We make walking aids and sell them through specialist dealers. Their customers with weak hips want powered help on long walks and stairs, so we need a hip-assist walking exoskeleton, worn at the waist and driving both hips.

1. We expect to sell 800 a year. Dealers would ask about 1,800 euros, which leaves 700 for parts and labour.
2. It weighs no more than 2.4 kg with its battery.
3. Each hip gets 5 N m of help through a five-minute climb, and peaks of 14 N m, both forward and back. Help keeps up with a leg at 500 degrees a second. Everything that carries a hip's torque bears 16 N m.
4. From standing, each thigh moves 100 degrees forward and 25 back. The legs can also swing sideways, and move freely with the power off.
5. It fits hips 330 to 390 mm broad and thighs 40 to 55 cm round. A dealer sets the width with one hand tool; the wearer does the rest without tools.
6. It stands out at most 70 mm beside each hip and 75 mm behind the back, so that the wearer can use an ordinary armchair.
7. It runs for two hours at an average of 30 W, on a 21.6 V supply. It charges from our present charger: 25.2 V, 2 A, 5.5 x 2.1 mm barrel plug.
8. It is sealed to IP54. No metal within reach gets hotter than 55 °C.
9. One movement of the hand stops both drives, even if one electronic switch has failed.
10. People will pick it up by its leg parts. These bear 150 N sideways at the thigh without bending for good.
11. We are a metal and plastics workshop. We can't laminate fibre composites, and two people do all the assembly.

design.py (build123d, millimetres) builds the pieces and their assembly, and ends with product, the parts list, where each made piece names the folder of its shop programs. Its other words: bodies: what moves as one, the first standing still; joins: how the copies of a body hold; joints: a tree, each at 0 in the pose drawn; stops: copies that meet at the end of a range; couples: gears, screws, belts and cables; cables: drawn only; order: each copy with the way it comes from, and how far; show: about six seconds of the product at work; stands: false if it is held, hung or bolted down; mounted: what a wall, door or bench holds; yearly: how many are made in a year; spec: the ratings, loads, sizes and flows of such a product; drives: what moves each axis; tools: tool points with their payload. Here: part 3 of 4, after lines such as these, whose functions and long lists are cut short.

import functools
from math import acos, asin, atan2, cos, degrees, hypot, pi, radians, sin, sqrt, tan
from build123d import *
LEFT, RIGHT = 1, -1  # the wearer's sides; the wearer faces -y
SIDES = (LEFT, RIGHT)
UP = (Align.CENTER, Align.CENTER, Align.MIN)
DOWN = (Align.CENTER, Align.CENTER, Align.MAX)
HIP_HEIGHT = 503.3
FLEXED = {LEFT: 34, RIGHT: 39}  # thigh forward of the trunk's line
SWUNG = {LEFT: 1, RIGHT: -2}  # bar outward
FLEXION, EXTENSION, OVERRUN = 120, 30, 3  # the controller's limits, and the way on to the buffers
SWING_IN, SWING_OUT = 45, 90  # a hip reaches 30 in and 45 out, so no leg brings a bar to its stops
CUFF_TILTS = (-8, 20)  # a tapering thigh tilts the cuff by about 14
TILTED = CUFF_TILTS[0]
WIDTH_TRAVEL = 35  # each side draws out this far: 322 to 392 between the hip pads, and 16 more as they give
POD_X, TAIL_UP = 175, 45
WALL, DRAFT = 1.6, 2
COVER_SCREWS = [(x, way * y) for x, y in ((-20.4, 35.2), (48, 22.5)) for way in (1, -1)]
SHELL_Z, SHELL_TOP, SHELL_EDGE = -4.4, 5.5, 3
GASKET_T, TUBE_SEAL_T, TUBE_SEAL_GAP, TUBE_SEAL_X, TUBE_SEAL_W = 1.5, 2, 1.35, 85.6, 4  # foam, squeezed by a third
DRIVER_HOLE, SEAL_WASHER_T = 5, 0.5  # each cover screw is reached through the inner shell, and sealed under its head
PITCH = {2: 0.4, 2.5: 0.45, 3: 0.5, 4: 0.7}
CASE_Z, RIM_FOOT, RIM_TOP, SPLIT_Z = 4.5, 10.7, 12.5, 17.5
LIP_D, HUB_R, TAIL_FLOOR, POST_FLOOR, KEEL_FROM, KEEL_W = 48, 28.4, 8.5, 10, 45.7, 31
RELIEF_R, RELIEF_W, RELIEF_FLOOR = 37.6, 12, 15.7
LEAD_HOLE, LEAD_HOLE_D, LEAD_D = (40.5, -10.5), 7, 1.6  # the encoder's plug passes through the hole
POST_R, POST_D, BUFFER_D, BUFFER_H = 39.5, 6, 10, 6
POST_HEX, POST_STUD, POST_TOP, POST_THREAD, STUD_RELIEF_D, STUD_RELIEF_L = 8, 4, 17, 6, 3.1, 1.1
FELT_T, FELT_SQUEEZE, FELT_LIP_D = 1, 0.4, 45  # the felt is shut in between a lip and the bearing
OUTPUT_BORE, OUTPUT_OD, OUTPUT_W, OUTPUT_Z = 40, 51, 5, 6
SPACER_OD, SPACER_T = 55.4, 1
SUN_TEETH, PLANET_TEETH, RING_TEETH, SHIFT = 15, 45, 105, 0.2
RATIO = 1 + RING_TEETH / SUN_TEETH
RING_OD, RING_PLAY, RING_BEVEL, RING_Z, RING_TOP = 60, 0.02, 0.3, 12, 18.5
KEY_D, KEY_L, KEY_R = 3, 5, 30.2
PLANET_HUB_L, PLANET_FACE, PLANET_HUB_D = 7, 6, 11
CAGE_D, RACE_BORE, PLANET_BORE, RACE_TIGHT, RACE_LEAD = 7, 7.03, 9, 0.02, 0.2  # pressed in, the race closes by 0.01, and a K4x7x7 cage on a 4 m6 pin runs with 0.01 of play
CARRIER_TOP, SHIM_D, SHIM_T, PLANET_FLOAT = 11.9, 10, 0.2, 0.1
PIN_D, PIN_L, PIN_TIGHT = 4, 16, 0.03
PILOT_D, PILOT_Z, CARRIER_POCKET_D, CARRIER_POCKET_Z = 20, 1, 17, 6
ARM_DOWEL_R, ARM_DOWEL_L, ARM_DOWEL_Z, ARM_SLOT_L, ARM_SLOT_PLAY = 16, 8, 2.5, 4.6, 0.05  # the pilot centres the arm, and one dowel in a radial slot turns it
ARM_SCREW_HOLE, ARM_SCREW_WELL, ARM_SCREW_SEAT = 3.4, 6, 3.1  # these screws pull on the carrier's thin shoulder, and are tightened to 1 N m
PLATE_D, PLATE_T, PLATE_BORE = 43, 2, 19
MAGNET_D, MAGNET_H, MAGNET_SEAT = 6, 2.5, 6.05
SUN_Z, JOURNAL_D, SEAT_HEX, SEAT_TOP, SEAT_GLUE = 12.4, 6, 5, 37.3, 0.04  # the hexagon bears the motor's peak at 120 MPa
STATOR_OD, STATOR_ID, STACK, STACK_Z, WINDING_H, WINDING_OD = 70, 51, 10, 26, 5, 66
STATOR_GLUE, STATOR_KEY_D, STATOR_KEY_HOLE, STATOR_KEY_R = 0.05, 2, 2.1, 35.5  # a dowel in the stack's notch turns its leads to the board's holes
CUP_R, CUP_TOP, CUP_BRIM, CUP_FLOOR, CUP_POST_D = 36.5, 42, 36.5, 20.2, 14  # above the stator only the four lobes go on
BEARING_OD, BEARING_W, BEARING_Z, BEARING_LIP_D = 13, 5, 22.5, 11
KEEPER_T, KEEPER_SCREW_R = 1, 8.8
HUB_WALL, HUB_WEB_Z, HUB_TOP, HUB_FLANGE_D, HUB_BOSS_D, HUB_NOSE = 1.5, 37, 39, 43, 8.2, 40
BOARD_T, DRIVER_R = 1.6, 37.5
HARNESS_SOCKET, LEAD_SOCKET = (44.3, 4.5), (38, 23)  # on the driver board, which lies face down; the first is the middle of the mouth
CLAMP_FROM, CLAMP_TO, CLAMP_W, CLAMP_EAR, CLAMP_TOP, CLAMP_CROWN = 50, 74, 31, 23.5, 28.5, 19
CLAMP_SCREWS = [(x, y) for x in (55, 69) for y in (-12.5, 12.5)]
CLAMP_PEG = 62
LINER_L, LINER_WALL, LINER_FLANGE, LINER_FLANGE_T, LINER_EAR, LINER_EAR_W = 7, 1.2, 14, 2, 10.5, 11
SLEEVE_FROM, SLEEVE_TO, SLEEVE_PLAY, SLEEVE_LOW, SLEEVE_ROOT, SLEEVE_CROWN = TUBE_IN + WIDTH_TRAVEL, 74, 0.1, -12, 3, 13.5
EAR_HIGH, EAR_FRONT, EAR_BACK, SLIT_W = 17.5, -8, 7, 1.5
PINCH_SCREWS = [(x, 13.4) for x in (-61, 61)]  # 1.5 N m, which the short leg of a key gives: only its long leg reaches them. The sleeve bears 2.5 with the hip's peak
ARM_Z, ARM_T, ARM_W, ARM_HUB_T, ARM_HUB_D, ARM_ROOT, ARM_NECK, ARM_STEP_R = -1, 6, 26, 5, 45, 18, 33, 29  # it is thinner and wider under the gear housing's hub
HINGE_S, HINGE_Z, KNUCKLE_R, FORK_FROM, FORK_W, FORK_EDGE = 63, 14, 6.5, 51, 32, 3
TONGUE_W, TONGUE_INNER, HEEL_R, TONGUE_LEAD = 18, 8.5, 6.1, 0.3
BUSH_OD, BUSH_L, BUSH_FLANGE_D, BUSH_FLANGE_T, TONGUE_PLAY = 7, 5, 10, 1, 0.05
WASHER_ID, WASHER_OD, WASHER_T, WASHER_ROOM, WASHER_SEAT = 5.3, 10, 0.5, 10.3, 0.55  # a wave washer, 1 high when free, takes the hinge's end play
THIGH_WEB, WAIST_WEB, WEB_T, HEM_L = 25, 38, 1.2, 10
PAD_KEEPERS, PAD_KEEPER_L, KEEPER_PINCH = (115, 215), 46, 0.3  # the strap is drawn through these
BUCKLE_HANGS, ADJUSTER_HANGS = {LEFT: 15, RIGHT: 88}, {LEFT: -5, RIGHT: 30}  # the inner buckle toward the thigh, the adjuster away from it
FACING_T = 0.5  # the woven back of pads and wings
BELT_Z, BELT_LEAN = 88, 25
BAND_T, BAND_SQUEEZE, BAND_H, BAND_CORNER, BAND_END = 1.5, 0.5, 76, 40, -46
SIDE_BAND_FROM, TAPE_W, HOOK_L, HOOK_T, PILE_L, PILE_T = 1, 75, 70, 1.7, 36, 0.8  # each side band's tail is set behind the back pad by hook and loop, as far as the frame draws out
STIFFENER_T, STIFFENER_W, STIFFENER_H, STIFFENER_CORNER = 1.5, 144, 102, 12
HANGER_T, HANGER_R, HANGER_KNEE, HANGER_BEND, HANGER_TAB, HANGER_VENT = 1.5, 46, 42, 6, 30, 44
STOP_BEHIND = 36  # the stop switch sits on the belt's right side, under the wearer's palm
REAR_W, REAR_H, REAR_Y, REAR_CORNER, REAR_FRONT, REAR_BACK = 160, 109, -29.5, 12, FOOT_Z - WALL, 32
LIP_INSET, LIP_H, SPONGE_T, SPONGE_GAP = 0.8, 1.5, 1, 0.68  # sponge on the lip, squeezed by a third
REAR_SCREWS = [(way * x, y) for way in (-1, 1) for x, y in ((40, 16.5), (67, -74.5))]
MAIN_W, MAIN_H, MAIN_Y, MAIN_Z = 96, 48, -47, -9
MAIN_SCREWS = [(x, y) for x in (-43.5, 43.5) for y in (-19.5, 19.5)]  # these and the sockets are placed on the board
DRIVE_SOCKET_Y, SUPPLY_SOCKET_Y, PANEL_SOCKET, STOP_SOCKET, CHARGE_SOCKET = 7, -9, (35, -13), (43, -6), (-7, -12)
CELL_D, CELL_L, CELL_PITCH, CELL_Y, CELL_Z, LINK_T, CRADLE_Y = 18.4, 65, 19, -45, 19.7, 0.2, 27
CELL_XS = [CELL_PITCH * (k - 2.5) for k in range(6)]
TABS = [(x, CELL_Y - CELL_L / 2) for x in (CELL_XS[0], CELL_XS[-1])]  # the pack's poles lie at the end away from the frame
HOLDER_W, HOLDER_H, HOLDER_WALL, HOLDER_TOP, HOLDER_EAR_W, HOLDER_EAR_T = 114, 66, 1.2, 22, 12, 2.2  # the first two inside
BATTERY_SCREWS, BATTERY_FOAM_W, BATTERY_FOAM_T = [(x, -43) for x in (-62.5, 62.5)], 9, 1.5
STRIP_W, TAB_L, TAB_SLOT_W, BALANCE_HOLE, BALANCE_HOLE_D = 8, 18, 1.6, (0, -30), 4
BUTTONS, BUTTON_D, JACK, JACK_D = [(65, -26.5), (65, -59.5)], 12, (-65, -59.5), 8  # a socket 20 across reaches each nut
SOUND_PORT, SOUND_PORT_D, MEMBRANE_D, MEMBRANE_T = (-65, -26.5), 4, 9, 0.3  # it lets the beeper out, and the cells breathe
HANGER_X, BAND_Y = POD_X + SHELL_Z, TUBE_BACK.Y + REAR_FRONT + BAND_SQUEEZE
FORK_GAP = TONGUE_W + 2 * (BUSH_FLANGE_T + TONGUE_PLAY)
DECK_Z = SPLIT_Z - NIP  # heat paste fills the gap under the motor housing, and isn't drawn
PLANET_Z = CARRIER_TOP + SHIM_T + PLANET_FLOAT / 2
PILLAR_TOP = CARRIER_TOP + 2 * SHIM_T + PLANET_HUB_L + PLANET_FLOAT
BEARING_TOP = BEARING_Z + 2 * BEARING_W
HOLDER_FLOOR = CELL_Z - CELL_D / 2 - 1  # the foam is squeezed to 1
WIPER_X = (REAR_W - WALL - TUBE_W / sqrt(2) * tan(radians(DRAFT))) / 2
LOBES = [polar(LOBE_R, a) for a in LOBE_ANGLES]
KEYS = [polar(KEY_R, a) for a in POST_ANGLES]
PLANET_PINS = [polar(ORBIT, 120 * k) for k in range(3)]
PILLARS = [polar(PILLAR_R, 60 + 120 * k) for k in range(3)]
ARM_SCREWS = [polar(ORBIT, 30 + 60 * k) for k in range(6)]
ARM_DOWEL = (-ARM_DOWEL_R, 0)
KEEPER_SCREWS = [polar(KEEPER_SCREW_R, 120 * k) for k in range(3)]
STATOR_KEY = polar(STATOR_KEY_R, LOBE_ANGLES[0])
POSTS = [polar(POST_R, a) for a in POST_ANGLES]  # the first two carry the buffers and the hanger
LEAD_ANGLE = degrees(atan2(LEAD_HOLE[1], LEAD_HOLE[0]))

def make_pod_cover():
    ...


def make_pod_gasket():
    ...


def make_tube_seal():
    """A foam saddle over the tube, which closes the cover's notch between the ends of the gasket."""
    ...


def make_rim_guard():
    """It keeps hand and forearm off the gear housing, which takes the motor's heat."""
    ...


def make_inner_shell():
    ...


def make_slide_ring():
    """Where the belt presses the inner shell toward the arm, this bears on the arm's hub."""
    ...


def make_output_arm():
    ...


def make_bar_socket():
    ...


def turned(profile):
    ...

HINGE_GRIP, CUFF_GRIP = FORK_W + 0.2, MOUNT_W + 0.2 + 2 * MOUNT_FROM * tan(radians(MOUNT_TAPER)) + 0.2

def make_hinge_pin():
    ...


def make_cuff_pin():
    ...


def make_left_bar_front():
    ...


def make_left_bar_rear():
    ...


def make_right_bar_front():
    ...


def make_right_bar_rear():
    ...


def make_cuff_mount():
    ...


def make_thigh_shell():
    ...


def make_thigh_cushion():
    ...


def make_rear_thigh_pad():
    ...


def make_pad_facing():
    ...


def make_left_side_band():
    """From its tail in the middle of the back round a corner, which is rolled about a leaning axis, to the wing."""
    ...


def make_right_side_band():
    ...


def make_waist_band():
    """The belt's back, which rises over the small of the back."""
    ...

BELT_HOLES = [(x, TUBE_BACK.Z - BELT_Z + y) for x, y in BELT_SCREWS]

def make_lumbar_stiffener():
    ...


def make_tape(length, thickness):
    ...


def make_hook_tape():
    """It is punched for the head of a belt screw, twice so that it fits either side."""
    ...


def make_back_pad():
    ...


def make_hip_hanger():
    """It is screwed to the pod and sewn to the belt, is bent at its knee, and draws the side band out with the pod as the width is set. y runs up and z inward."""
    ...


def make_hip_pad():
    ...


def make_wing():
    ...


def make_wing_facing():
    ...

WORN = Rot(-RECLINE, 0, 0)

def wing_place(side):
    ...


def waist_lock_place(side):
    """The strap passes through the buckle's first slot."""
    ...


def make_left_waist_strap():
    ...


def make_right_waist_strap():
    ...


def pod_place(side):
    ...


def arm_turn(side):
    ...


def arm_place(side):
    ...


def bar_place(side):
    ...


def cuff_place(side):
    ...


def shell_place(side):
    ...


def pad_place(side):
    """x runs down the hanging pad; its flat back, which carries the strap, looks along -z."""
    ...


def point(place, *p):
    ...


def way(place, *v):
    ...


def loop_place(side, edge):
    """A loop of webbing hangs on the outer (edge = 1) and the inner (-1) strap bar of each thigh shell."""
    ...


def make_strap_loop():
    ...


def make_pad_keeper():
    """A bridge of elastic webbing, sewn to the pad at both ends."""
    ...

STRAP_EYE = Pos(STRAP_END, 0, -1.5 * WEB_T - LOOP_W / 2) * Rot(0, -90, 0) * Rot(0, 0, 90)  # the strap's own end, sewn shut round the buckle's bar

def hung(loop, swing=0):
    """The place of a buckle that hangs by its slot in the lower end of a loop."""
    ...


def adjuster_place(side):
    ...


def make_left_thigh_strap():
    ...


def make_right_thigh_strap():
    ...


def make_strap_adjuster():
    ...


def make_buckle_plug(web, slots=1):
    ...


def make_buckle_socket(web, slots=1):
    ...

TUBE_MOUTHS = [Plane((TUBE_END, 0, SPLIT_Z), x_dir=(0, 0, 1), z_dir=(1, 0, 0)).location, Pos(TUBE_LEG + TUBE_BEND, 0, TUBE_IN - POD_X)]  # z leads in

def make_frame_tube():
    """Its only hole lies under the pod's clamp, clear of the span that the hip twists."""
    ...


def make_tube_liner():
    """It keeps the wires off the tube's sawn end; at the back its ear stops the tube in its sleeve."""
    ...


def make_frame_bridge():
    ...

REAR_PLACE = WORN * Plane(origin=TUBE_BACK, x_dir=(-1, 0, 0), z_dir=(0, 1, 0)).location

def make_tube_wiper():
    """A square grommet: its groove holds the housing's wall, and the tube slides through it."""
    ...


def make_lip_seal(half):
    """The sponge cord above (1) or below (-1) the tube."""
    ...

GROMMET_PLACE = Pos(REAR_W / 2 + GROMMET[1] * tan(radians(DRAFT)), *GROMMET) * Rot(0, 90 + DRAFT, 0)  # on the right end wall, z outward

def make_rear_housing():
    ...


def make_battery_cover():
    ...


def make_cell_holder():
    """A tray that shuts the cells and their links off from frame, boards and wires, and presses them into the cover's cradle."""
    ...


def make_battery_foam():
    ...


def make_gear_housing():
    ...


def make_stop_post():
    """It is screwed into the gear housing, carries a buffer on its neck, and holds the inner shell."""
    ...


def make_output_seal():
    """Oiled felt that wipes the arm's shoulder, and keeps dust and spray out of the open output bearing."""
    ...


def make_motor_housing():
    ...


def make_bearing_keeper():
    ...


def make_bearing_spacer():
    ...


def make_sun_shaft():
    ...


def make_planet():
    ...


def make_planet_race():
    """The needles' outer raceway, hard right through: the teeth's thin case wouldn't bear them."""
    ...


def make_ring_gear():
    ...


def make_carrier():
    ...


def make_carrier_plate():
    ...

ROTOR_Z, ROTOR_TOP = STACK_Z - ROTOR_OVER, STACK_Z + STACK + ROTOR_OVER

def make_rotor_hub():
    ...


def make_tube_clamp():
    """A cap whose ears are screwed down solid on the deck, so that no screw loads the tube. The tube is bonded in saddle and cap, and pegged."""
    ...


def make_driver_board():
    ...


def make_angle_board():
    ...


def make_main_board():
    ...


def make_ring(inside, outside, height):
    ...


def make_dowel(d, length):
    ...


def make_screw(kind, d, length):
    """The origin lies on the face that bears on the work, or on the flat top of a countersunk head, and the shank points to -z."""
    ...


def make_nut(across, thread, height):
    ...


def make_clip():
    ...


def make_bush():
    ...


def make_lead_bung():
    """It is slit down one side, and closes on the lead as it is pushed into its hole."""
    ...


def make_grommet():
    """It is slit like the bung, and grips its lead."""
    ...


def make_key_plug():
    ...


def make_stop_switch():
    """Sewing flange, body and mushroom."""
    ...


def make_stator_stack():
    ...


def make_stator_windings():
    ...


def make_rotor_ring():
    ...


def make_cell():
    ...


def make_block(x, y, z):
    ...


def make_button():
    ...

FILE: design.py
def make_jack():
    return turned([(0, -13), (3.25, -13), (3.25, -8), (JACK_D / 2, -8), (JACK_D / 2, 0), (5, 0), (5, 2), (2.85, 2), (2.85, -7), (1, -7), (1, 0.5), (0, 0.5)])


def make_jack_cap():
    return turned([(1.1, -4), (2.7, -4), (3.05, -3.4), (3.05, 0), (5.5, 0), (5.5, 1.2), (0, 1.2), (0, -1), (1.1, -1)])


SOCKET_DEPTH, SOCKET_THICK, PLUG_LONG = 9.9, 7.4, 7.4  # Micro-Fit 3.0, two rows


def make_wire_socket(ways):
    """The mouth looks along +z; the rows run along y."""
    wide = 1.5 * ways + 0.7
    with BuildPart() as socket:
        Box(SOCKET_THICK, wide + 3, SOCKET_DEPTH, align=UP)
        with Locations((0, 0, SOCKET_DEPTH)):
            Box(SOCKET_THICK - 1.6, wide - 1.6, 6.6, align=DOWN, mode=Mode.SUBTRACT)
    return socket.part


def make_wire_plug(ways):
    wide = 1.5 * ways + 0.7
    with BuildPart() as plug:
        with Locations((0, 0, SOCKET_DEPTH)):
            Box(SOCKET_THICK - 1.6, wide - 1.6, 6.6, align=DOWN)
            Box(SOCKET_THICK - 0.6, wide, PLUG_LONG, align=UP)
        with Locations((SOCKET_THICK / 2 + 0.4, 0, SOCKET_DEPTH + 3)):  # the latch, which keys it
            Box(1.4, 3.4, 4, align=UP)
        with Locations((SOCKET_THICK / 2 + 0.7, 0, SOCKET_DEPTH - 3)):
            Box(0.8, 3.4, 6, align=UP)
    return plug.part


SMALL_PLUGS = {  # upright on their boards: what they are, and the socket's width, depth and height
    "Lead": ("JST SH connector, 4 ways", 6, 2.9, 4.25), "Panel": ("JST GH connector, 6 ways", 10.75, 4.25, 4.05),
    "Stop": ("JST GH connector, 4 ways", 8.25, 4.25, 4.05), "Charge": ("JST PH connector, 2 ways, 2 A", 5.9, 4.5, 6),
}
PLUG_GRIP = 2


def make_small_socket(name):
    _, wide, deep, high = SMALL_PLUGS[name]
    with BuildPart() as socket:
        Box(wide, deep, high, align=UP)
        add(make_small_plug(name), mode=Mode.SUBTRACT)
    return socket.part


def make_small_plug(name):
    _, wide, deep, high = SMALL_PLUGS[name]
    with BuildPart(mode=Mode.PRIVATE) as plug:
        with Locations((0, 0, high)):
            Box(wide - 1.6, deep - 1.2, high - 1.2, align=DOWN)
            Box(wide - 1, deep - 0.2, PLUG_GRIP, align=UP)
        with Locations((0, deep / 2 - 0.4, high)):  # its key
            Box(1, 0.6, 2, align=DOWN)
    return plug.part


# ---------------------------------------------------------------- where everything goes

HIPS = Pos(0, 0, HIP_HEIGHT)
FLIP = Rot(180, 0, 0)
POD = {s: HIPS * pod_place(s) for s in SIDES}
ARM = {s: HIPS * arm_place(s) for s in SIDES}
ROTOR = {s: POD[s] * Rot(0, 0, RATIO * arm_turn(s)) for s in SIDES}
HINGE = {s: ARM[s] * Pos(HINGE_S, 0, HINGE_Z) for s in SIDES}
BAR = {s: HIPS * bar_place(s) for s in SIDES}
HINGE_AXIS = {s: HINGE[s] * Rot(-90 * s, 0, 0) for s in SIDES}  # z runs along the pin, from its head at the front
CUFF = {s: HIPS * cuff_place(s) for s in SIDES}
SHELL = {s: HIPS * shell_place(s) for s in SIDES}
CUFF_AXIS = {s: CUFF[s] * Rot(90 * s, 0, 0) for s in SIDES}  # z runs along the pin, from its head on the outer side
PAD = {s: HIPS * pad_place(s) for s in SIDES}
DRIVER = {s: POD[s] * Pos(0, 0, CUP_TOP + BOARD_T) * FLIP for s in SIDES}
PLANETS = [ARM[s] * Pos(x, y, PLANET_Z) * Rot(0, 0, -arm_turn(s) * RING_TEETH / PLANET_TEETH) for s in SIDES for x, y in PLANET_PINS]
TRUNK = HIPS * WORN
REAR = HIPS * REAR_PLACE
MAIN = REAR * Pos(0, MAIN_Y, MAIN_Z)
LUMBAR = TRUNK * Plane(origin=(0, BAND_Y - BAND_T, BELT_Z), x_dir=(1, 0, 0), z_dir=(0, -1, 0)).location
BELT_HALVES = [LUMBAR * Rot(0, 0, 90 - 90 * s) for s in SIDES]
HANGER = {s: TRUNK * Plane(origin=(s * HANGER_X, 0, 0), x_dir=(0, -s, 0), z_dir=(-s, 0, 0)).location for s in SIDES}
WING = {s: HIPS * wing_place(s) for s in SIDES}
STOP = WING[RIGHT] * Pos(BAND_T, -STOP_BEHIND, 0) * Rot(0, 90, 0)
CELLS = [REAR * Pos(x, CELL_Y, CELL_Z) * Rot(-90 * (-1) ** k, 0, 0) * Pos(0, 0, -CELL_L / 2) for k, x in enumerate(CELL_XS)]
LINK_AT = [((CELL_XS[k] + CELL_XS[k + 1]) / 2, (-1) ** k) for k in range(5)]  # across, and top (1) or bottom (-1)
LYING = Pos(0, 0, BOARD_T + SOCKET_THICK / 2) * Rot(0, 90, 0) * Rot(0, 0, 180) * Pos(0, 0, -SOCKET_DEPTH)  # a socket on its board, with its mouth at the origin looking along +x
DRIVE_SOCKETS = [MAIN * Pos(x * MAIN_W / 2, DRIVE_SOCKET_Y) * Rot(0, 0, 90 - 90 * x) * LYING for x in (-1, 1)]
SUPPLY_SOCKET = MAIN * Pos(-MAIN_W / 2, SUPPLY_SOCKET_Y) * Rot(0, 0, 180) * LYING
POD_SOCKETS = [DRIVER[s] * Pos(*HARNESS_SOCKET) * Rot(0, 0, -90) * LYING for s in SIDES]
SMALL_SOCKETS = {"Lead": [DRIVER[s] * Pos(*LEAD_SOCKET, BOARD_T) for s in SIDES],
                 **{name: [MAIN * Pos(*p, BOARD_T)] for name, p in (("Panel", PANEL_SOCKET), ("Stop", STOP_SOCKET), ("Charge", CHARGE_SOCKET))}}
PROTECTION = REAR * Pos(0, CELL_Y, HOLDER_FLOOR - HOLDER_WALL) * FLIP
THIGH_PLUG = {s: hung(PAD[s] * STRAP_EYE) for s in SIDES}
THIGH_SOCKET = {s: HIPS * hung(loop_place(s, -1), s * BUCKLE_HANGS[s]) for s in SIDES}
WAIST_BUCKLE = {s: HIPS * waist_lock_place(s) for s in SIDES}


def each(frames, points, z, turn=Location()):
    """One place for every point in every frame."""
    return [frame * Pos(x, y, z) * turn for frame in frames for x, y in points]


if __name__ == "__main__":
    PODS, ARMS, ROTORS, AXIS = list(POD.values()), list(ARM.values()), list(ROTOR.values()), [(0, 0)]
    BEARINGS = [(s, z) for s in SIDES for z in (BEARING_Z, BEARING_Z + BEARING_W)]

    def copies(piece, places):
        return [place * piece for place in places]

    assembly = Compound(children=[
        REAR * make_frame_bridge(),  # Frame bridge-1
        *copies(make_screw("cap", 4, 16), each([REAR], PINCH_SCREWS, EAR_BACK)),  # Pinch screw
        *copies(make_frame_tube(), PODS),  # Frame tube
        *copies(make_tube_liner(), [pod * mouth for pod in PODS for mouth in TUBE_MOUTHS]),  # Tube liner
        *copies(make_gear_housing(), PODS),  # Gear housing
        *copies(make_rim_guard(), PODS),  # Rim guard
        *copies(make_lead_bung(), each(PODS, [LEAD_HOLE], POST_FLOOR)),  # Lead bung
        *copies(make_output_seal(), each(PODS, AXIS, OUTPUT_Z - FELT_T)),  # Output seal
        *copies(make_ring(46.4, OUTPUT_OD, OUTPUT_W), each(PODS, AXIS, OUTPUT_Z)),  # Output bearing outer ring
        *copies(make_ring(OUTPUT_BORE, 45.6, OUTPUT_W), each(ARMS, AXIS, OUTPUT_Z)),  # Output bearing inner ring
        *copies(make_bearing_spacer(), each(PODS, AXIS, RING_Z - SPACER_T)),  # Bearing spacer
        *copies(make_ring_gear(), each(PODS, AXIS, RING_Z)),  # Ring gear
        *copies(make_dowel(KEY_D, KEY_L), each(PODS, KEYS, DECK_Z - KEY_L)),  # Ring dowel
        *copies(make_carrier(), ARMS),  # Carrier
        *copies(make_dowel(PIN_D, PIN_L), each(ARMS, PLANET_PINS, PILLAR_TOP + PLATE_T - PIN_L)),  # Planet pin
        *copies(make_dowel(KEY_D, ARM_DOWEL_L), each(ARMS, [ARM_DOWEL], ARM_DOWEL_Z)),  # Arm dowel
        *copies(make_planet(), PLANETS),  # Planet

        *copies(make_planet_race(), PLANETS),  # Planet race
        *copies(make_ring(PIN_D, CAGE_D, PLANET_HUB_L), PLANETS),  # Needle cage
        *copies(make_ring(PIN_D, SHIM_D, SHIM_T), [p for arm in ARMS for z in (CARRIER_TOP, PILLAR_TOP - SHIM_T) for p in each([arm], PLANET_PINS, z)]),  # Thrust shim
        *copies(make_carrier_plate(), each(ARMS, AXIS, PILLAR_TOP)),  # Carrier plate
        *copies(make_screw("countersunk", 2.5, 6), each(ARMS, PILLARS, PILLAR_TOP + PLATE_T)),  # Carrier screw
        *copies(make_ring(0, MAGNET_D, MAGNET_H), each(ARMS, AXIS, PILOT_Z)),  # Output magnet
        *copies(make_motor_housing(), PODS),  # Motor housing
        *copies(make_ring(8.6, BEARING_OD, BEARING_W), [POD[s] * Pos(0, 0, z) for s, z in BEARINGS]),  # Rotor bearing outer ring
        *copies(make_ring(JOURNAL_D, 8.2, BEARING_W), [ROTOR[s] * Pos(0, 0, z) for s, z in BEARINGS]),  # Rotor bearing inner ring
        *copies(make_bearing_keeper(), each(PODS, AXIS, BEARING_TOP)),  # Bearing keeper
        *copies(make_screw("pan", 2, 5), each(PODS, KEEPER_SCREWS, BEARING_TOP + KEEPER_T)),  # Keeper screw
        *copies(make_stator_stack(), each(PODS, AXIS, STACK_Z)),  # Stator stack
        *copies(make_stator_windings(), each(PODS, AXIS, STACK_Z)),  # Stator windings
        *copies(make_dowel(STATOR_KEY_D, STACK), each(PODS, [STATOR_KEY], STACK_Z)),  # Stator dowel
        *copies(make_sun_shaft(), ROTORS),  # Sun shaft
        *copies(make_rotor_hub(), ROTORS),  # Rotor hub
        *copies(make_rotor_ring(), each(ROTORS, AXIS, ROTOR_Z)),  # Rotor ring
        *copies(make_ring(0, MAGNET_D, MAGNET_H), each(ROTORS, AXIS, HUB_NOSE - MAGNET_H)),  # Rotor magnet
        *copies(make_screw("cap", 2.5, 8), each(PODS, LOBES, RELIEF_FLOOR, FLIP)),  # Motor screw
        *copies(make_tube_clamp(), PODS),  # Tube clamp
        *copies(make_screw("cap", 3, 12), each(PODS, CLAMP_SCREWS, CLAMP_EAR)),  # Clamp screw
        *copies(make_dowel(KEY_D, KEY_L), each(PODS, [(CLAMP_PEG, 0)], CLAMP_TOP - KEY_L)),  # Tube peg
        *copies(make_driver_board(), DRIVER.values()),  # Driver board
        *copies(make_wire_socket(6), POD_SOCKETS + DRIVE_SOCKETS),  # Harness socket
        *copies(make_wire_plug(6), POD_SOCKETS + DRIVE_SOCKETS),  # Harness plug
        *copies(make_small_socket("Lead"), SMALL_SOCKETS["Lead"]),  # Lead socket
        *copies(make_small_plug("Lead"), SMALL_SOCKETS["Lead"]),  # Lead plug
        *copies(make_small_socket("Panel"), SMALL_SOCKETS["Panel"]),  # Panel socket
        *copies(make_small_plug("Panel"), SMALL_SOCKETS["Panel"]),  # Panel plug
        *copies(make_small_socket("Stop"), SMALL_SOCKETS["Stop"]),  # Stop socket
        *copies(make_small_plug("Stop"), SMALL_SOCKETS["Stop"]),  # Stop plug
        *copies(make_small_socket("Charge"), SMALL_SOCKETS["Charge"]),  # Charge socket
        *copies(make_small_plug("Charge"), SMALL_SOCKETS["Charge"]),  # Charge plug
        *copies(make_screw("pan", 2, 6), each(PODS, LOBES, CUP_TOP + BOARD_T)),  # Driver screw
        *copies(make_pod_gasket(), each(PODS, AXIS, RIM_TOP)),  # Pod gasket
        *copies(make_tube_seal(), [pod * Plane.YZ.location * Pos(0, SPLIT_Z, TUBE_SEAL_X) for pod in PODS]),  # Tube seal
        *copies(make_pod_cover(), PODS),  # Pod cover
        *copies(make_ring(2.2, 4.5, SEAL_WASHER_T), each(PODS, COVER_SCREWS, RELIEF_FLOOR, FLIP) + each([REAR], REAR_SCREWS, WALL)),  # Sealing washer
        *copies(make_screw("tapping", 2.2, 9.5), each(PODS, COVER_SCREWS, RELIEF_FLOOR - SEAL_WASHER_T, FLIP)),  # Cover screw
        *copies(make_output_arm(), ARMS),  # Output arm
        *copies(make_screw("cap", 3, 8), each(ARMS, ARM_SCREWS, ARM_SCREW_SEAT, FLIP)),  # Arm screw
        *copies(make_stop_post(), each(PODS, POSTS, 0)),  # Stop post
        *copies(make_ring(POST_D, BUFFER_D, BUFFER_H), each(PODS, POSTS[:2], ARM_Z)),  # Stop buffer
        *copies(make_inner_shell(), PODS),  # Inner shell
        *copies(make_angle_board(), each(PODS, AXIS, SHELL_Z + WALL, Rot(0, 0, LEAD_ANGLE))),  # Angle board
        *copies(make_slide_ring(), each(PODS, AXIS, SHELL_Z + WALL)),  # Slide ring
        *copies(make_screw("countersunk", 3, 8), each(PODS, POSTS[2:], SHELL_Z, FLIP)),  # Shell screw
        *copies(make_hip_hanger(), HANGER.values()),  # Hip hanger
        *copies(make_screw("button", 3, 10), each(PODS, POSTS[:2], SHELL_Z - HANGER_T, FLIP)),  # Hanger screw
        *copies(make_hip_pad(), each(HANGER.values(), AXIS, HANGER_T)),  # Hip pad
        *copies(make_bush(), [HINGE_AXIS[s] * turn * Pos(0, 0, -FORK_GAP / 2) for s in SIDES for turn in (Location(), FLIP)]),  # Hinge bush
        *copies(make_bar_socket(), each(BAR.values(), [(HINGE_S, 0)], HINGE_Z)),  # Bar socket
        *copies(make_ring(WASHER_ID, WASHER_OD, WASHER_T), [BAR[s] * Pos(HINGE_S, -TONGUE_W / 2 - TONGUE_PLAY, HINGE_Z) * Rot(-90, 0, 0) for s in SIDES]),  # Wave washer
        *copies(make_hinge_pin(), each(HINGE_AXIS.values(), AXIS, -FORK_W / 2)),  # Hinge pin
        *copies(make_clip(), each(HINGE_AXIS.values(), AXIS, HINGE_GRIP - FORK_W / 2)),  # Hinge clip
        BAR[LEFT] * make_left_bar_front(),  # Left bar front-1
        BAR[LEFT] * make_left_bar_rear(),  # Left bar rear-1
        BAR[RIGHT] * make_right_bar_front(),  # Right bar front-1
        BAR[RIGHT] * make_right_bar_rear(),  # Right bar rear-1
        *copies(make_cuff_mount(), CUFF.values()),  # Cuff mount
        *copies(make_cuff_pin(), each(CUFF_AXIS.values(), AXIS, 0.1 - CUFF_GRIP / 2)),  # Cuff pin
        *copies(make_clip(), each(CUFF_AXIS.values(), AXIS, 0.1 + CUFF_GRIP / 2)),  # Cuff clip
        *copies(make_thigh_shell(), SHELL.values()),  # Thigh shell
        *copies(make_thigh_cushion(), SHELL.values()),  # Thigh cushion
        *copies(make_strap_loop(), [HIPS * loop_place(s, edge) for s in SIDES for edge in (1, -1)]),  # Strap loop
        *copies(make_strap_adjuster(), [HIPS * adjuster_place(s) for s in SIDES]),  # Strap adjuster
        HIPS * make_left_thigh_strap(),  # Left thigh strap-1
        HIPS * make_right_thigh_strap(),  # Right thigh strap-1
        *copies(make_pad_facing(), PAD.values()),  # Pad facing
        *copies(make_pad_keeper(), each(PAD.values(), [(x, 0) for x in PAD_KEEPERS], 0)),  # Pad keeper
        *copies(make_rear_thigh_pad(), each(PAD.values(), AXIS, FACING_T)),  # Rear thigh pad
        *copies(make_buckle_plug(THIGH_WEB), THIGH_PLUG.values()),  # Thigh buckle plug
        *copies(make_buckle_socket(THIGH_WEB), THIGH_SOCKET.values()),  # Thigh buckle socket
        *copies(make_tube_wiper(), each([REAR], [(-s * WIPER_X, 0) for s in SIDES], 0, Plane.YZ.location * Rot(0, 0, TAIL_UP))),  # Tube wiper
        REAR * make_rear_housing(),  # Rear housing-1
        REAR * GROMMET_PLACE * make_grommet(),  # Lead grommet-1
        REAR * Pos(0, 0, LIP_H) * make_lip_seal(1),  # Upper lip seal-1
        REAR * Pos(0, 0, LIP_H) * make_lip_seal(-1),  # Lower lip seal-1
        MAIN * make_main_board(),  # Main board-1
        SUPPLY_SOCKET * make_wire_socket(4),  # Supply socket-1
        SUPPLY_SOCKET * make_wire_plug(4),  # Supply plug-1
        *copies(make_screw("tapping", 2.2, 6.5), each([MAIN], MAIN_SCREWS, BOARD_T)),  # Main board screw
        REAR * make_battery_cover(),  # Battery cover-1
        *copies(make_cell(), CELLS),  # Cell
        *copies(make_block(CELL_PITCH + 7, STRIP_W, LINK_T), [REAR * Pos(x, CELL_Y + end * CELL_L / 2, CELL_Z) * Rot(-90 * end, 0, 0) for x, end in LINK_AT]),  # Cell link
        *copies(make_block(STRIP_W, TAB_L, LINK_T), each([REAR], TABS, CELL_Z + (STRIP_W - TAB_L) / 2, Rot(90, 0, 0))),  # Cell tab
        *copies(make_battery_foam(), each([REAR], [(0, CELL_Y + y) for y in (-CRADLE_Y, CRADLE_Y)], HOLDER_FLOOR)),  # Battery foam
        REAR * make_cell_holder(),  # Cell holder-1
        PROTECTION * make_block(60, 18, 3),  # Protection board-1
        *copies(make_screw("tapping", 2.2, 9.5), each([REAR], BATTERY_SCREWS, HOLDER_TOP - HOLDER_EAR_T, FLIP)),  # Battery screw
        REAR * Pos(*BUTTONS[0], REAR_BACK) * make_button(),  # Power switch-1
        REAR * Pos(*BUTTONS[1], REAR_BACK) * make_button(),  # Mode button-1
        *copies(make_nut(14, BUTTON_D, 2), each([REAR], BUTTONS, REAR_BACK - WALL - 2)),  # Button nut
        REAR * Pos(*JACK, REAR_BACK) * make_jack(),  # Charge jack-1
        REAR * Pos(*JACK, REAR_BACK + 2) * make_jack_cap(),  # Jack cap-1
        REAR * Pos(*JACK, REAR_BACK - WALL - 4) * make_nut(13, JACK_D, 4),  # Jack nut-1
        REAR * Pos(*SOUND_PORT, REAR_BACK - WALL - MEMBRANE_T) * make_ring(0, MEMBRANE_D, MEMBRANE_T),  # Sound membrane-1
        *copies(make_key_plug(), each([REAR], PINCH_SCREWS, REAR_BACK)),  # Key plug
        *copies(make_screw("tapping", 2.2, 9.5), each([REAR], REAR_SCREWS, WALL + SEAL_WASHER_T)),  # Rear screw
        LUMBAR * Pos(0, 0, -BAND_T) * make_waist_band(),  # Waist band-1
        TRUNK * make_left_side_band(),  # Left side band-1
        TRUNK * make_right_side_band(),  # Right side band-1
        STOP * make_stop_switch(),  # Stop switch-1
        LUMBAR * make_lumbar_stiffener(),  # Lumbar stiffener-1
        *copies(make_hook_tape(), each(BELT_HALVES, AXIS, STIFFENER_T)),  # Hook tape
        *copies(make_tape(PILE_L, PILE_T), each(BELT_HALVES, AXIS, STIFFENER_T + HOOK_T)),  # Loop tape
        *copies(make_screw("button", 3, 8), each([LUMBAR], BELT_HOLES, STIFFENER_T)),  # Belt screw
        LUMBAR * make_back_pad(),  # Back pad-1
        *copies(make_wing(), WING.values()),  # Wing
        *copies(make_wing_facing(), WING.values()),  # Wing facing
        HIPS * make_left_waist_strap(),  # Left waist strap-1
        HIPS * make_right_waist_strap(),  # Right waist strap-1
        WAIST_BUCKLE[LEFT] * make_buckle_plug(WAIST_WEB, 2),  # Waist buckle plug-1
        WAIST_BUCKLE[RIGHT] * make_buckle_socket(WAIST_WEB, 2),  # Waist buckle socket-1
    ])


# ---------------------------------------------------------------- the product

HAND = {LEFT: "left", RIGHT: "right"}
BLACK, CLOTH, GLOSS = "#1b1b1e plastic", "#131316 fabric", "#101018 paint"
MOTOR = "frameless torque motor 70 x 10, bore 40, 0.75 N m, 21.6 V, with solder leads and a thermistor in its windings"
HOOK_AND_LOOP = "sew-on nylon hook-and-loop tape 75 mm, 10 N/cm2 in shear"
OUTPUT_BEARING = "crossed roller bearing 40 x 51 x 5, 3.9 kN"


def of(side, name, count=1):
    """The copies of a piece on one side."""
    return [f"{name}-{count * SIDES.index(side) + k + 1}" for k in range(count)]


def one(side, name):
    return of(side, name)[0]


def handed(side, name):
    return f"{HAND[side].capitalize()} {name}-1"


def waist_buckle(side):
    return "Waist buckle plug-1" if side == LEFT else "Waist buckle socket-1"


def several(name, count):
    return [f"{name}-{k + 1}" for k in range(count)]


def at(place, *p):
    return [round(v, 3) for v in point(place, *p)]


def toward(place, *v):
    return [round(c, 6) for c in way(place, *v).normalized()]


def made(name, material, finish, **more):
    return {name: {"folder": name.lower().replace(" ", "_"), "material": material, "finish": finish, **more}}


def bought(name, what, material=None, finish=None, grams=None, **more):
    return {name: {"bought": what, **{k: v for k, v in dict(material=material, finish=finish, grams=grams).items() if v}, **more}}


def thread(male, d, pitch, z_from, z_to):
    return [{"male": male, "d": d, "pitch": pitch, "from": [0, 0, z_from], "to": [0, 0, z_to]}]


def pieces():
    entries = [
        made("Frame tube", "aluminium 6061-T6", "#15172a anodised aluminium"),
        made("Frame bridge", "aluminium 6061-T6", "anodised aluminium"),
        made("Tube liner", "PC-ABS", BLACK),
        made("Gear housing", "aluminium 6061-T6", "aluminium"),
        made("Motor housing", "aluminium 6061-T6", "aluminium"),
        made("Tube clamp", "aluminium 6061-T6", "aluminium"),
        made("Bearing spacer", "stainless spring steel 301", "stainless steel"),
        made("Bearing keeper", "stainless steel 304", "stainless steel"),
        made("Ring gear", "alloy steel 42CrMo4", "steel"),
        made("Planet", "case-hardening steel 16MnCr5", "steel"),
        made("Planet race", "bearing steel 100Cr6", "ground steel"),
        made("Sun shaft", "case-hardening steel 16MnCr5", "steel"),
        made("Carrier", "aluminium 7075-T6", "aluminium"),
        made("Carrier plate", "aluminium 7075-T6", "aluminium"),
        made("Rotor hub", "aluminium 7075-T6", "aluminium"),
        made("Output arm", "aluminium 7075-T6", "polished aluminium"),
        made("Bar socket", "aluminium 6061-T6", "polished aluminium"),
        made("Hinge pin", "stainless steel 420", "stainless steel"),
        made("Cuff pin", "aluminium 6061-T6", "#26262b anodised aluminium"),
        made("Pod cover", "PC-ABS", "#232b62 paint"),
        made("Stop post", "aluminium 7075-T6", "aluminium", threads=thread(True, POST_STUD, PITCH[POST_STUD], POST_FLOOR + STUD_RELIEF_L, POST_TOP) + thread(False, 3, PITCH[3], ARM_Z, ARM_Z + POST_THREAD)),
        *[made(name, "foam", "black foam") for name in ("Pod gasket", "Tube seal")],  # closed-cell EPDM
        made("Output seal", "felt", "#55555a fabric"),
        made("Slide ring", "acetal (POM)", "white plastic"),
        made("Inner shell", "PC-ABS", BLACK),
        made("Rim guard", "PC-ABS", BLACK),
        *[made(f"{hand} bar {half}", "aluminium 6061-T6", GLOSS) for hand in ("Left", "Right") for half in ("front", "rear")],  # the finished temper: pressed in T4, heat-treated after welding
        made("Cuff mount", "PA6-GF30", "#26262b plastic"),
        made("Thigh shell", "PA6-GF30", "#26262b plastic"),
        made("Thigh cushion", "foam", CLOTH),  # all pads are faced with black mesh, which is drawn as their finish
        made("Rear thigh pad", "foam", "#14141e fabric"),
        *[made(f"{name} band", "fabric", CLOTH) for name in ("Waist", "Left side", "Right side")],  # spacer mesh, backed with woven nylon
        made("Pad facing", "fabric", "#14141e fabric"),
        made("Wing facing", "fabric", CLOTH),
        made("Back pad", "foam", CLOTH),
        made("Wing", "foam", CLOTH),
        made("Hip pad", "foam", CLOTH),
        made("Lumbar stiffener", "PP", BLACK),
        made("Hip hanger", "PC", BLACK),
        made("Rear housing", "PC-ABS V0", BLACK),
        made("Battery cover", "PC-ABS V0", "#1a1e3c plastic"),
        made("Cell holder", "PC-ABS V0", BLACK),
        made("Tube wiper", "silicone", "black rubber"),  # 40 Shore A, self-lubricating
        made("Battery foam", "foam", "black foam"),
        *[made(f"{name} board", "FR4", "green") for name in ("Driver", "Angle", "Main")],  # the angle board lies outside the seals, and is varnished once its lead is soldered on
        bought("Stator stack", MOTOR, "laminated silicon steel", "steel", 89.2),
        bought("Stator windings", MOTOR, "copper, potted", "copper", 104),
        bought("Rotor ring", MOTOR, "steel ring with neodymium magnets", "nickel", 71.6),
        bought("Output bearing outer ring", OUTPUT_BEARING, "bearing steel", "ground steel", 16),
        bought("Output bearing inner ring", OUTPUT_BEARING, "bearing steel", "ground steel", 16),
        bought("Rotor bearing outer ring", "BEARING 686"),
        bought("Rotor bearing inner ring", "BEARING 686"),
        bought("Needle cage", "needle roller cage bearing K4x7x7", "bearing steel", "bright steel", 0.6),
        bought("Planet pin", "hardened dowel pin 4 m6 x 16, steel, ISO 8734", "hardened steel", "ground steel", 1.6),
        bought("Thrust shim", "hardened shim washer 4 x 10 x 0.2", "hardened steel", "bright steel", 0.1),
        bought("Ring dowel", "ISO2338 3x5"),
        bought("Arm dowel", "ISO2338 3x8"),
        bought("Stator dowel", "ISO2338 2x10"),
        bought("Rotor magnet", "MAGNET 6x2.5"),  # both are magnetised across their diameter
        bought("Output magnet", "MAGNET 6x2.5"),
        bought("Hinge bush", "flanged composite bush 5 x 7 x 5, flange 10", "steel, lined with bronze and PTFE", "tin", 0.9),
        bought("Wave washer", "DIN137 M5"),
        bought("Lead bung", "slit silicone cable bung for a 7 mm hole", "silicone", "black rubber", 0.3),
        bought("Lead grommet", "slit silicone strain-relief grommet for a 3 mm lead and an 8.5 mm hole", "silicone", "black rubber", 0.5),
        bought("Key plug", "silicone blanking plug for a 5 mm hole", "silicone", "black rubber", 0.1),
        bought("Hinge clip", "DIN6799 4"),
        bought("Cuff clip", "DIN6799 4"),
        bought("Stop buffer", "polyurethane buffer sleeve 6 x 10 x 6", "rubber", "black rubber", 0.36),
        # The machine screws and the posts' studs have a locking patch, which isn't drawn
        *[bought(f"{name} screw", size) for name, size in (
            ("Carrier", "ISO10642 M2.5x6"), ("Keeper", "ISO7045 M2x5"), ("Motor", "ISO4762 M2.5x8"), ("Clamp", "ISO4762 M3x12"), ("Driver", "ISO7045 M2x6"),
            ("Cover", "TAPPING 2.2x9.5"), ("Arm", "ISO4762 M3x8"), ("Shell", "ISO10642 M3x8"), ("Main board", "TAPPING 2.2x6.5"),
            ("Battery", "TAPPING 2.2x9.5"), ("Rear", "TAPPING 2.2x9.5"), ("Belt", "ISO7380 M3x8"), ("Hanger", "ISO7380 M3x10"), ("Pinch", "ISO4762 M4x16"))],
        bought("Tube peg", "ISO2338 3x5"),
        *[bought(f"{name} {part}", f"Micro-Fit 3.0 connector, {ways} ways, 8.5 A a pin", "nylon", "black plastic", 1) for name, ways in (("Harness", 6), ("Supply", 4)) for part in ("socket", "plug")],
        *[bought(f"{name} {part}", what, "nylon", "white plastic", 0.1) for name, (what, *_) in SMALL_PLUGS.items() for part in ("socket", "plug")],
        bought("Cell", "lithium-ion cell 18650, 3.6 V 3 Ah 20 A", "steel", "#3d7a55 paint", 46),
        bought("Cell link", "pure nickel strip 8 x 0.2, cut to 26", "nickel", "nickel", 0.37),
        bought("Cell tab", "pure nickel strip 8 x 0.2, cut to 18", "nickel", "nickel", 0.26),
        bought("Protection board", "6S lithium protection board 25.2 V 25 A with balancer and thermistor", "FR4", "blue", 9),
        bought("Stop switch", "sealed sew-on stop switch, 28 mm mushroom, two separate contacts, push to open and twist to release, 1 A", "nylon", "#1b1b1e plastic", 9),
        bought("Power switch", "sealed stainless panel switch M12, latching, 2 A, with a 3 V ring lamp", "stainless steel", "stainless steel", 6, threads=thread(True, BUTTON_D, 0.75, 0, -12)),
        bought("Mode button", "sealed stainless panel button M12, momentary, 2 A", "stainless steel", "stainless steel", 6, threads=thread(True, BUTTON_D, 0.75, 0, -12)),
        bought("Button nut", "panel nut M12 x 0.75", "brass", "nickel", 0.9, threads=thread(False, BUTTON_D, 0.75, 0, 2)),
        bought("Charge jack", "JACK 5.5x2.1"),
        bought("Jack nut", "ISO4035 M8x1"),
        *[bought(f"{half} lip seal", f"silicone sponge cord 1 mm, self-adhesive, cut to {length}", "foam", "black foam", 0.08) for half, length in (("Upper", 175), ("Lower", 290))],
        bought("Sound membrane", "self-adhesive acoustic vent of water-repellent polyester mesh, 9 mm, IP54", "PET", "black plastic", 0.02),
        bought("Jack cap", "silicone dust cap for a 5.5 x 2.1 socket", "silicone", "black rubber", 0.2),
        bought("Sealing washer", "nylon sealing washer 2.2 x 4.5 x 0.5", "nylon", "white plastic", 0.01),
        bought("Hook tape", HOOK_AND_LOOP, "fabric", CLOTH, 1.6),
        bought("Loop tape", HOOK_AND_LOOP, "fabric", CLOTH, 0.8),
        bought("Strap loop", "nylon webbing 25 mm, cut to 90", "fabric", CLOTH, 1.3),
        bought("Pad keeper", "elastic webbing 25 mm, cut to 48", "fabric", CLOTH, 0.7),
        bought("Strap adjuster", "ladder-lock buckle for 25 mm webbing", "acetal", BLACK, 2),
        *[bought(f"{hand} thigh strap", "nylon webbing 25 mm, cut to 560", "fabric", CLOTH, 9) for hand in ("Left", "Right")],
        *[bought(f"{hand} waist strap", "nylon webbing 38 mm, cut to 520", "fabric", CLOTH, 13) for hand in ("Left", "Right")],
        *[bought(f"{name} buckle {part}", f"side-release buckle {part} for {web} mm webbing{lock}", "acetal", BLACK, web / 5)
          for name, web, lock in (("Thigh", THIGH_WEB, ""), ("Waist", WAIST_WEB, ", with ladder lock")) for part in ("plug", "socket")],
    ]
    return {name: entry for e in entries for name, entry in e.items()}


def bodies(s):
    h, gather = HAND[s], lambda *names: [c for n in names for c in (of(s, *n) if isinstance(n, tuple) else of(s, n))]
    return {
        f"{h} side": gather("Frame tube", ("Tube liner", 2), "Gear housing", "Rim guard", "Lead bung", "Output seal", "Output bearing outer ring", "Bearing spacer", "Ring gear", ("Ring dowel", 3),
                            "Motor housing", ("Rotor bearing outer ring", 2), "Bearing keeper", ("Keeper screw", 3), "Stator stack", "Stator windings", "Stator dowel", ("Motor screw", 4),
                            "Tube clamp", ("Clamp screw", 4), "Tube peg", "Driver board", "Harness socket", "Harness plug", "Lead socket", "Lead plug", ("Driver screw", 4),
                            "Pod gasket", "Tube seal", "Pod cover", ("Sealing washer", 4), ("Cover screw", 4), ("Stop post", 3), ("Stop buffer", 2), "Inner shell", "Angle board",
                            "Slide ring", "Shell screw", "Hip hanger", ("Hanger screw", 2), "Hip pad", "Wing", "Wing facing", "Loop tape")
        + [handed(s, "side band"), handed(s, "waist strap"), waist_buckle(s)] + ["Stop switch-1"] * (s == RIGHT),  # with its tape parted, the whole side band draws out with the pod
        f"{h} arm": gather("Output arm", "Carrier", "Carrier plate", "Output bearing inner ring", "Output magnet", "Arm dowel",
                           ("Planet pin", 3), ("Thrust shim", 6), ("Carrier screw", 3), ("Arm screw", 6), ("Hinge bush", 2)),
        f"{h} rotor": gather("Sun shaft", "Rotor hub", "Rotor ring", "Rotor magnet", ("Rotor bearing inner ring", 2)),
        **{f"{h} planet {k + 1}": [of(s, name, 3)[k] for name in ("Planet", "Planet race", "Needle cage")] for k in range(3)},
        f"{h} bar": gather("Bar socket", "Wave washer", "Hinge pin", "Hinge clip", "Cuff mount", "Cuff pin", "Cuff clip") + [handed(s, "bar front"), handed(s, "bar rear")],
        f"{h} cuff": gather("Thigh shell", "Thigh cushion", "Thigh buckle plug", "Thigh buckle socket", "Strap adjuster", ("Strap loop", 2),
                            "Rear thigh pad", "Pad facing", ("Pad keeper", 2)) + [handed(s, "thigh strap")],
    }


def swing_range(s):
    return [-SWING_IN - SWUNG[s], SWING_OUT - SWUNG[s]]


TILT_RANGE = [tilt - TILTED for tilt in CUFF_TILTS]


def joints(s):
    h, forward = HAND[s], [-1, 0, 0]
    return [
        {"name": f"{h} width", "type": "slide", "on": "frame", "moves": f"{h} side", "at": at(REAR, -s * SLEEVE_FROM, 0, 0), "axis": [s, 0, 0],
         "range": [0, WIDTH_TRAVEL], "holds_by": ["Frame bridge-1", one(s, "Frame tube")]},
        {"name": f"{h} hip", "type": "hinge", "on": f"{h} side", "moves": f"{h} arm", "at": at(POD[s], 0, 0, OUTPUT_Z + OUTPUT_W / 2), "axis": forward,
         "range": [-EXTENSION - FLEXED[s], FLEXION - FLEXED[s]]},
        {"name": f"{h} rotor", "type": "hinge", "on": f"{h} side", "moves": f"{h} rotor", "at": at(POD[s], 0, 0, BEARING_Z + BEARING_W), "axis": forward},
        *[{"name": f"{h} planet {k + 1}", "type": "hinge", "on": f"{h} arm", "moves": f"{h} planet {k + 1}", "at": at(ARM[s], *p, PLANET_Z + PLANET_HUB_L / 2), "axis": forward}
          for k, p in enumerate(PLANET_PINS)],
        # The thigh moves it; the wave washer's drag, about 0.15 N m, only keeps the unworn bar from flopping. It swings right in once the other leg is out of the way.
        {"name": f"{h} side swing", "type": "hinge", "on": f"{h} arm", "moves": f"{h} bar", "at": at(HINGE[s], 0, 0, 0), "axis": toward(HINGE[s], 0, -1, 0),
         "range": swing_range(s), "after": {f"{HAND[-s]} side swing": 60}, "holds_by": [one(s, "Wave washer"), of(s, "Hinge bush", 2)[s == RIGHT]]},
        {"name": f"{h} cuff tilt", "type": "hinge", "on": f"{h} bar", "moves": f"{h} cuff", "at": at(CUFF[s], 0, 0, 0), "axis": toward(CUFF[s], 0, 1, 0),
         "range": TILT_RANGE, "holds_by": "load"},
    ]


def couples(s):
    h, planets = HAND[s], of(s, "Planet", 3)
    return [
        {"follows": f"{h} rotor", "drive": f"{h} hip", "ratio": RATIO, "between": [one(s, "Sun shaft"), planets[0]], "planet": True},
        *[{"follows": f"{h} planet {k + 1}", "drive": f"{h} hip", "ratio": -RING_TEETH / PLANET_TEETH, "between": [planets[k], one(s, "Ring gear")], "planet": True} for k in range(3)],
    ]


def stops(s):
    h = HAND[s]
    return [*[{"joint": f"{h} width", "at": end, "between": [of(s, "Tube liner", 2)[1], met]} for end, met in ((0, "Rear housing-1"), (WIDTH_TRAVEL, "Frame bridge-1"))],
            *[{"joint": f"{h} side swing", "at": end, "between": [one(s, "Bar socket"), one(s, "Output arm")]} for end in swing_range(s)],
            *[{"joint": f"{h} cuff tilt", "at": end, "between": [one(s, "Thigh shell"), one(s, "Cuff mount")]} for end in TILT_RANGE]]

def joins(s):
    c, loops, keepers = functools.partial(one, s), of(s, "Strap loop", 2), of(s, "Pad keeper", 2)
    front, rear, strap = (handed(s, n) for n in ("bar front", "bar rear", "thigh strap"))
    return [
        [c("Stator stack"), c("Motor housing"), "glue"], [c("Stator dowel"), c("Stator stack"), "glue"], [c("Rotor ring"), c("Rotor hub"), "glue"],
        [c("Rotor hub"), c("Sun shaft"), "glue"],  # the hexagon drives; retaining compound takes up its play
        [c("Rotor magnet"), c("Rotor hub"), "glue"], [c("Output magnet"), c("Carrier"), "glue"],
        *[[pin, c("Carrier"), "press"] for pin in of(s, "Planet pin", 3)], *[[bush, c("Output arm"), "press"] for bush in of(s, "Hinge bush", 2)],
        *[[pin, c("Carrier plate"), "glue"] for pin in of(s, "Planet pin", 3)],  # retaining compound, once the plate is screwed down
        *[[race, planet, "press"] for race, planet in zip(of(s, "Planet race", 3), of(s, "Planet", 3))],
        [c("Arm dowel"), c("Carrier"), "press"], [c("Rim guard"), c("Gear housing"), "glue"], *[[c("Frame tube"), c(name), "glue"] for name in ("Gear housing", "Tube clamp")],
        *[[c(name), c("Driver board"), "solder"] for name in ("Stator windings", "Harness socket", "Lead socket")],
        [f"Harness socket-{3 + SIDES.index(s)}", "Main board-1", "solder"], [c("Angle board"), c("Inner shell"), "glue"],
        [c("Tube peg"), c("Tube clamp"), "press"], *[[liner, c("Frame tube"), "glue"] for liner in of(s, "Tube liner", 2)], [c("Lead bung"), c("Gear housing"), "press"],
        [c("Tube seal"), c("Frame tube"), "glue"],
        [c("Hinge clip"), c("Hinge pin"), "snap"], [c("Cuff clip"), c("Cuff pin"), "snap"],
        [front, rear, "weld"], *[[half, end, "glue"] for half in (front, rear) for end in (c("Bar socket"), c("Cuff mount"))],
        [c("Rear thigh pad"), c("Pad facing"), "glue"], [c("Wing"), c("Wing facing"), "glue"], [c("Thigh cushion"), c("Thigh shell"), "glue"], [c("Hip pad"), c("Hip hanger"), "glue"],
        *[[piece, handed(s, "side band"), "sew"] for piece in (c("Loop tape"), c("Hip hanger"), c("Wing facing"), handed(s, "waist strap"))],
        [handed(s, "waist strap"), c("Wing facing"), "sew"], [c("Hook tape"), "Lumbar stiffener-1", "sew"],
        # The elastic keepers pinch the strap, and the pad is pushed along it by hand. Drawn tight, the strap brings buckle and adjuster in over the pad's ends: thighs of 37 to 61 cm.
        *[[keeper, c("Pad facing"), "sew"] for keeper in keepers],
        [loops[0], c("Thigh shell"), "tie"], [loops[1], c("Thigh shell"), "tie"],
        [c("Strap adjuster"), loops[0], "tie"], [c("Thigh buckle socket"), loops[1], "tie"], [c("Thigh buckle plug"), strap, "tie"],
        [strap, c("Strap adjuster"), "tie"], [waist_buckle(s), handed(s, "waist strap"), "tie"],
    ]


def put(copies, direction=None, travel=30, **more):
    return {"put": [copies] if isinstance(copies, str) else copies, **({"from": direction, "travel": travel} if direction else {}), **more}


def group(name, *steps):
    return {"group": name, "steps": list(steps)}


def frame_order():
    back = toward(REAR, 0, 0, 1)
    return [put("Frame bridge-1"), put(several("Pinch screw", 2), back),
            *[group(f"{HAND[s]} tube", put(one(s, "Frame tube")), put(one(s, "Tube wiper"), [-s, 0, 0], SLEEVE_TO)) for s in SIDES],
            *[put(f"@{HAND[s]} tube", [s, 0, 0], SLEEVE_TO) for s in SIDES],
            *[put(of(s, "Tube liner", 2)[1], path=[[-s * (LINER_L + 1), 0, 0], [30 * v for v in back]]) for s in SIDES],
            *[put(of(s, "Tube liner", 2)[0], toward(POD[s], -1, 0, 0)) for s in SIDES]]


def drive_order(s):
    h, c = HAND[s], functools.partial(one, s)
    out, inside, front = toward(POD[s], 0, 0, 1), toward(POD[s], 0, 0, -1), toward(POD[s], -1, 0, 0)
    bearings, shims = list(zip(of(s, "Rotor bearing outer ring", 2), of(s, "Rotor bearing inner ring", 2))), of(s, "Thrust shim", 6)
    return [
        group(f"{h} rotor", put(c("Rotor hub")), put(c("Rotor ring"), inside), put(c("Rotor magnet"), out)),
        group(f"{h} motor", put(c("Motor housing")), *[put(list(pair), out) for pair in bearings], put(c("Bearing keeper"), out), put(of(s, "Keeper screw", 3), out),
              put(c("Stator dowel"), out), put([c("Stator stack"), c("Stator windings")], out), put(c("Sun shaft"), inside), put(f"@{h} rotor", out)),
        *[group(f"{h} planet {k + 1}", put(of(s, "Planet", 3)[k]), put(of(s, "Planet race", 3)[k], inside)) for k in range(3)],
        group(f"{h} carrier", put(c("Carrier")), put([c("Output magnet"), c("Arm dowel")], inside), put(of(s, "Planet pin", 3), out), put(shims[:3], out), put(of(s, "Needle cage", 3), out),
              *[put(f"@{h} planet {k + 1}", out) for k in range(3)], put(shims[3:], out), put(c("Carrier plate"), out), put(of(s, "Carrier screw", 3), out)),
        group(f"{h} drive", put(c("Gear housing")), put(c("Rim guard"), inside), put(c("Output seal"), out),
              put([c("Output bearing outer ring"), c("Output bearing inner ring")], out), put(c("Bearing spacer"), out),
              put(c("Ring gear"), out), put(of(s, "Ring dowel", 3), out), put(f"@{h} carrier", out), put(f"@{h} motor", out), put(of(s, "Motor screw", 4), inside)),
        put(f"@{h} drive", front, 60),  # saddle and cap are wetted with epoxy, which also seals them and isn't drawn
        group(f"{h} clamp", put(c("Tube clamp")), put(c("Tube peg"), out)),
        put(f"@{h} clamp", out), put(of(s, "Clamp screw", 4), out),
        group(f"{h} fork", put(c("Output arm")), *[put(bush, path=[[5 * v for v in toward(HINGE_AXIS[s], 0, 0, w)], [30 * v for v in toward(ARM[s], 1, 0, 0)]])
                                                    for bush, w in zip(of(s, "Hinge bush", 2), (1, -1))]),
        put(f"@{h} fork", inside), put(of(s, "Arm screw", 6), inside),
        put(of(s, "Stop post", 3), inside), put(of(s, "Stop buffer", 2), inside),
        group(f"{h} shell", put(c("Inner shell")), put([c("Angle board"), c("Slide ring")], out)),
        put(f"@{h} shell", inside), put(c("Shell screw"), inside),  # the encoder's plug goes ahead through the open lead hole
        put(c("Lead bung"), out),
        group(f"{h} driver", put(c("Driver board")), *[put([c(f"{name} socket"), c(f"{name} plug")], inside) for name in ("Harness", "Lead")]),
        put(f"@{h} driver", out), put(of(s, "Driver screw", 4), out),
        put(c("Tube seal"), out), put(c("Pod gasket"), out, 45), put(c("Pod cover"), out, 45), put(of(s, "Sealing washer", 4), inside), put(of(s, "Cover screw", 4), inside),
    ]


def rear_order():
    back, front, up = toward(REAR, 0, 0, 1), toward(REAR, 0, 0, -1), lambda sign: toward(REAR, 0, sign, 0)
    return [
        group("main board", put("Main board-1"), *[put([f"Harness socket-{k}", f"Harness plug-{k}"], back) for k in (3, 4)],
              *[put([f"{name} socket-1", f"{name} plug-1"], back) for name in ("Supply", "Panel", "Stop", "Charge")]),
        group("rear housing", put("Rear housing-1"), put("@main board", back), put(several("Main board screw", 4), back),
              put(["Upper lip seal-1", "Lower lip seal-1"], back)),
        put("@rear housing", front),
        group("lumbar", put("Waist band-1"), put("Lumbar stiffener-1", front), put(several("Hook tape", 2), front)),
        put("@lumbar", front), put(several("Belt screw", 4), front),
        *[group(f"{HAND[s]} belt", put(handed(s, "side band")), put(one(s, "Loop tape"), back), *[put("Stop switch-1", toward(STOP, 0, 0, 1))] * (s == RIGHT),
                put(one(s, "Hip hanger"), toward(WING[s], 1, 0, 0)), put(one(s, "Wing facing"), toward(WING[s], -1, 0, 0)), put(one(s, "Wing"), toward(WING[s], -1, 0, 0)),
                put(waist_buckle(s), front), put(handed(s, "waist strap"), in_place="threaded")) for s in SIDES],
        *[put(f"@{HAND[s]} belt", front, 220) for s in SIDES], put("Back pad-1", front),
        *[put(copies, [-s, 0, 0]) for s in SIDES for copies in (of(s, "Hanger screw", 2), one(s, "Hip pad"))],
        put("Lead grommet-1", toward(REAR * GROMMET_PLACE, 0, 0, 1), 10),  # after the stop switch's plug has passed its hole
        group("cells", put("Cell-1"), put("Cell tab-1", up(-1)), *[step for k, (_, end) in enumerate(LINK_AT) for step in (put(f"Cell link-{k + 1}", up(end)), put(f"Cell-{k + 2}", up(-end), 70))],
              put("Cell tab-2", up(-1))),
        group("cell holder", put("Cell holder-1"), put(several("Battery foam", 2), back), put("Protection board-1", front)),
        group("battery", put("Battery cover-1"), put(["Power switch-1", "Mode button-1", "Charge jack-1"], back), put([*several("Button nut", 2), "Jack nut-1", "Sound membrane-1"], front),
              put("@cells", front, 40), put("@cell holder", front), put(several("Battery screw", 2), front)),
        put("@battery", back), put(several("Sealing washer", 12)[8:], back, 45), put(several("Rear screw", 4), back, 45), put(["Jack cap-1", *several("Key plug", 2)], back),
    ]


def leg_order(s):
    h, c, loops = HAND[s], functools.partial(one, s), of(s, "Strap loop", 2)
    down, under, face = toward(BAR[s], 1, 0, 0), toward(SHELL[s], 0, 0, -1), toward(PAD[s], 0, 0, 1)
    return [
        group(f"{h} pad", put(c("Pad facing")), put(of(s, "Pad keeper", 2), toward(PAD[s], 0, 0, -1)), put(c("Rear thigh pad"), face)),
        group(f"{h} cuff", put(c("Thigh shell")), put(c("Thigh cushion"), under), put([c("Thigh buckle socket"), c("Strap adjuster")], under), put(loops, in_place="threaded"),
              put(f"@{h} pad", face), put(c("Thigh buckle plug"), face), put(handed(s, "thigh strap"), in_place="threaded")),
        group(f"{h} leg", put(handed(s, "bar rear")), put(handed(s, "bar front"), toward(BAR[s], 0, -s, 0)), put(c("Bar socket"), toward(BAR[s], -1, 0, 0)),
              put(c("Wave washer"), toward(BAR[s], 0, -1, 0)),
              put(c("Cuff mount"), toward(CUFF[s], 1, 0, 0)), put(f"@{h} cuff", toward(CUFF[s], 0, 0, -1)), put(c("Cuff pin"), toward(CUFF_AXIS[s], 0, 0, -1), 60), put(c("Cuff clip"), toward(CUFF_AXIS[s], -1, 0, 0), 10)),
        put(f"@{h} leg", down), put(c("Hinge pin"), toward(HINGE_AXIS[s], 0, 0, -1), 40), put(c("Hinge clip"), toward(HINGE_AXIS[s], -1, 0, 0), 10),
    ]


def cable(d, finish, *stations):
    """Each station: a body, a frame, a point in that and the way the cable runs there."""
    return {"d": d, "finish": finish, "through": [[body, at(frame, *p), toward(frame, *v)] for body, frame, p, v in stations]}


def on(body, frame, *stations):
    return [(body, frame, p, v) for p, v in stations]


def plug_top(name):
    return 0, 0, SMALL_PLUGS[name][3] + PLUG_GRIP
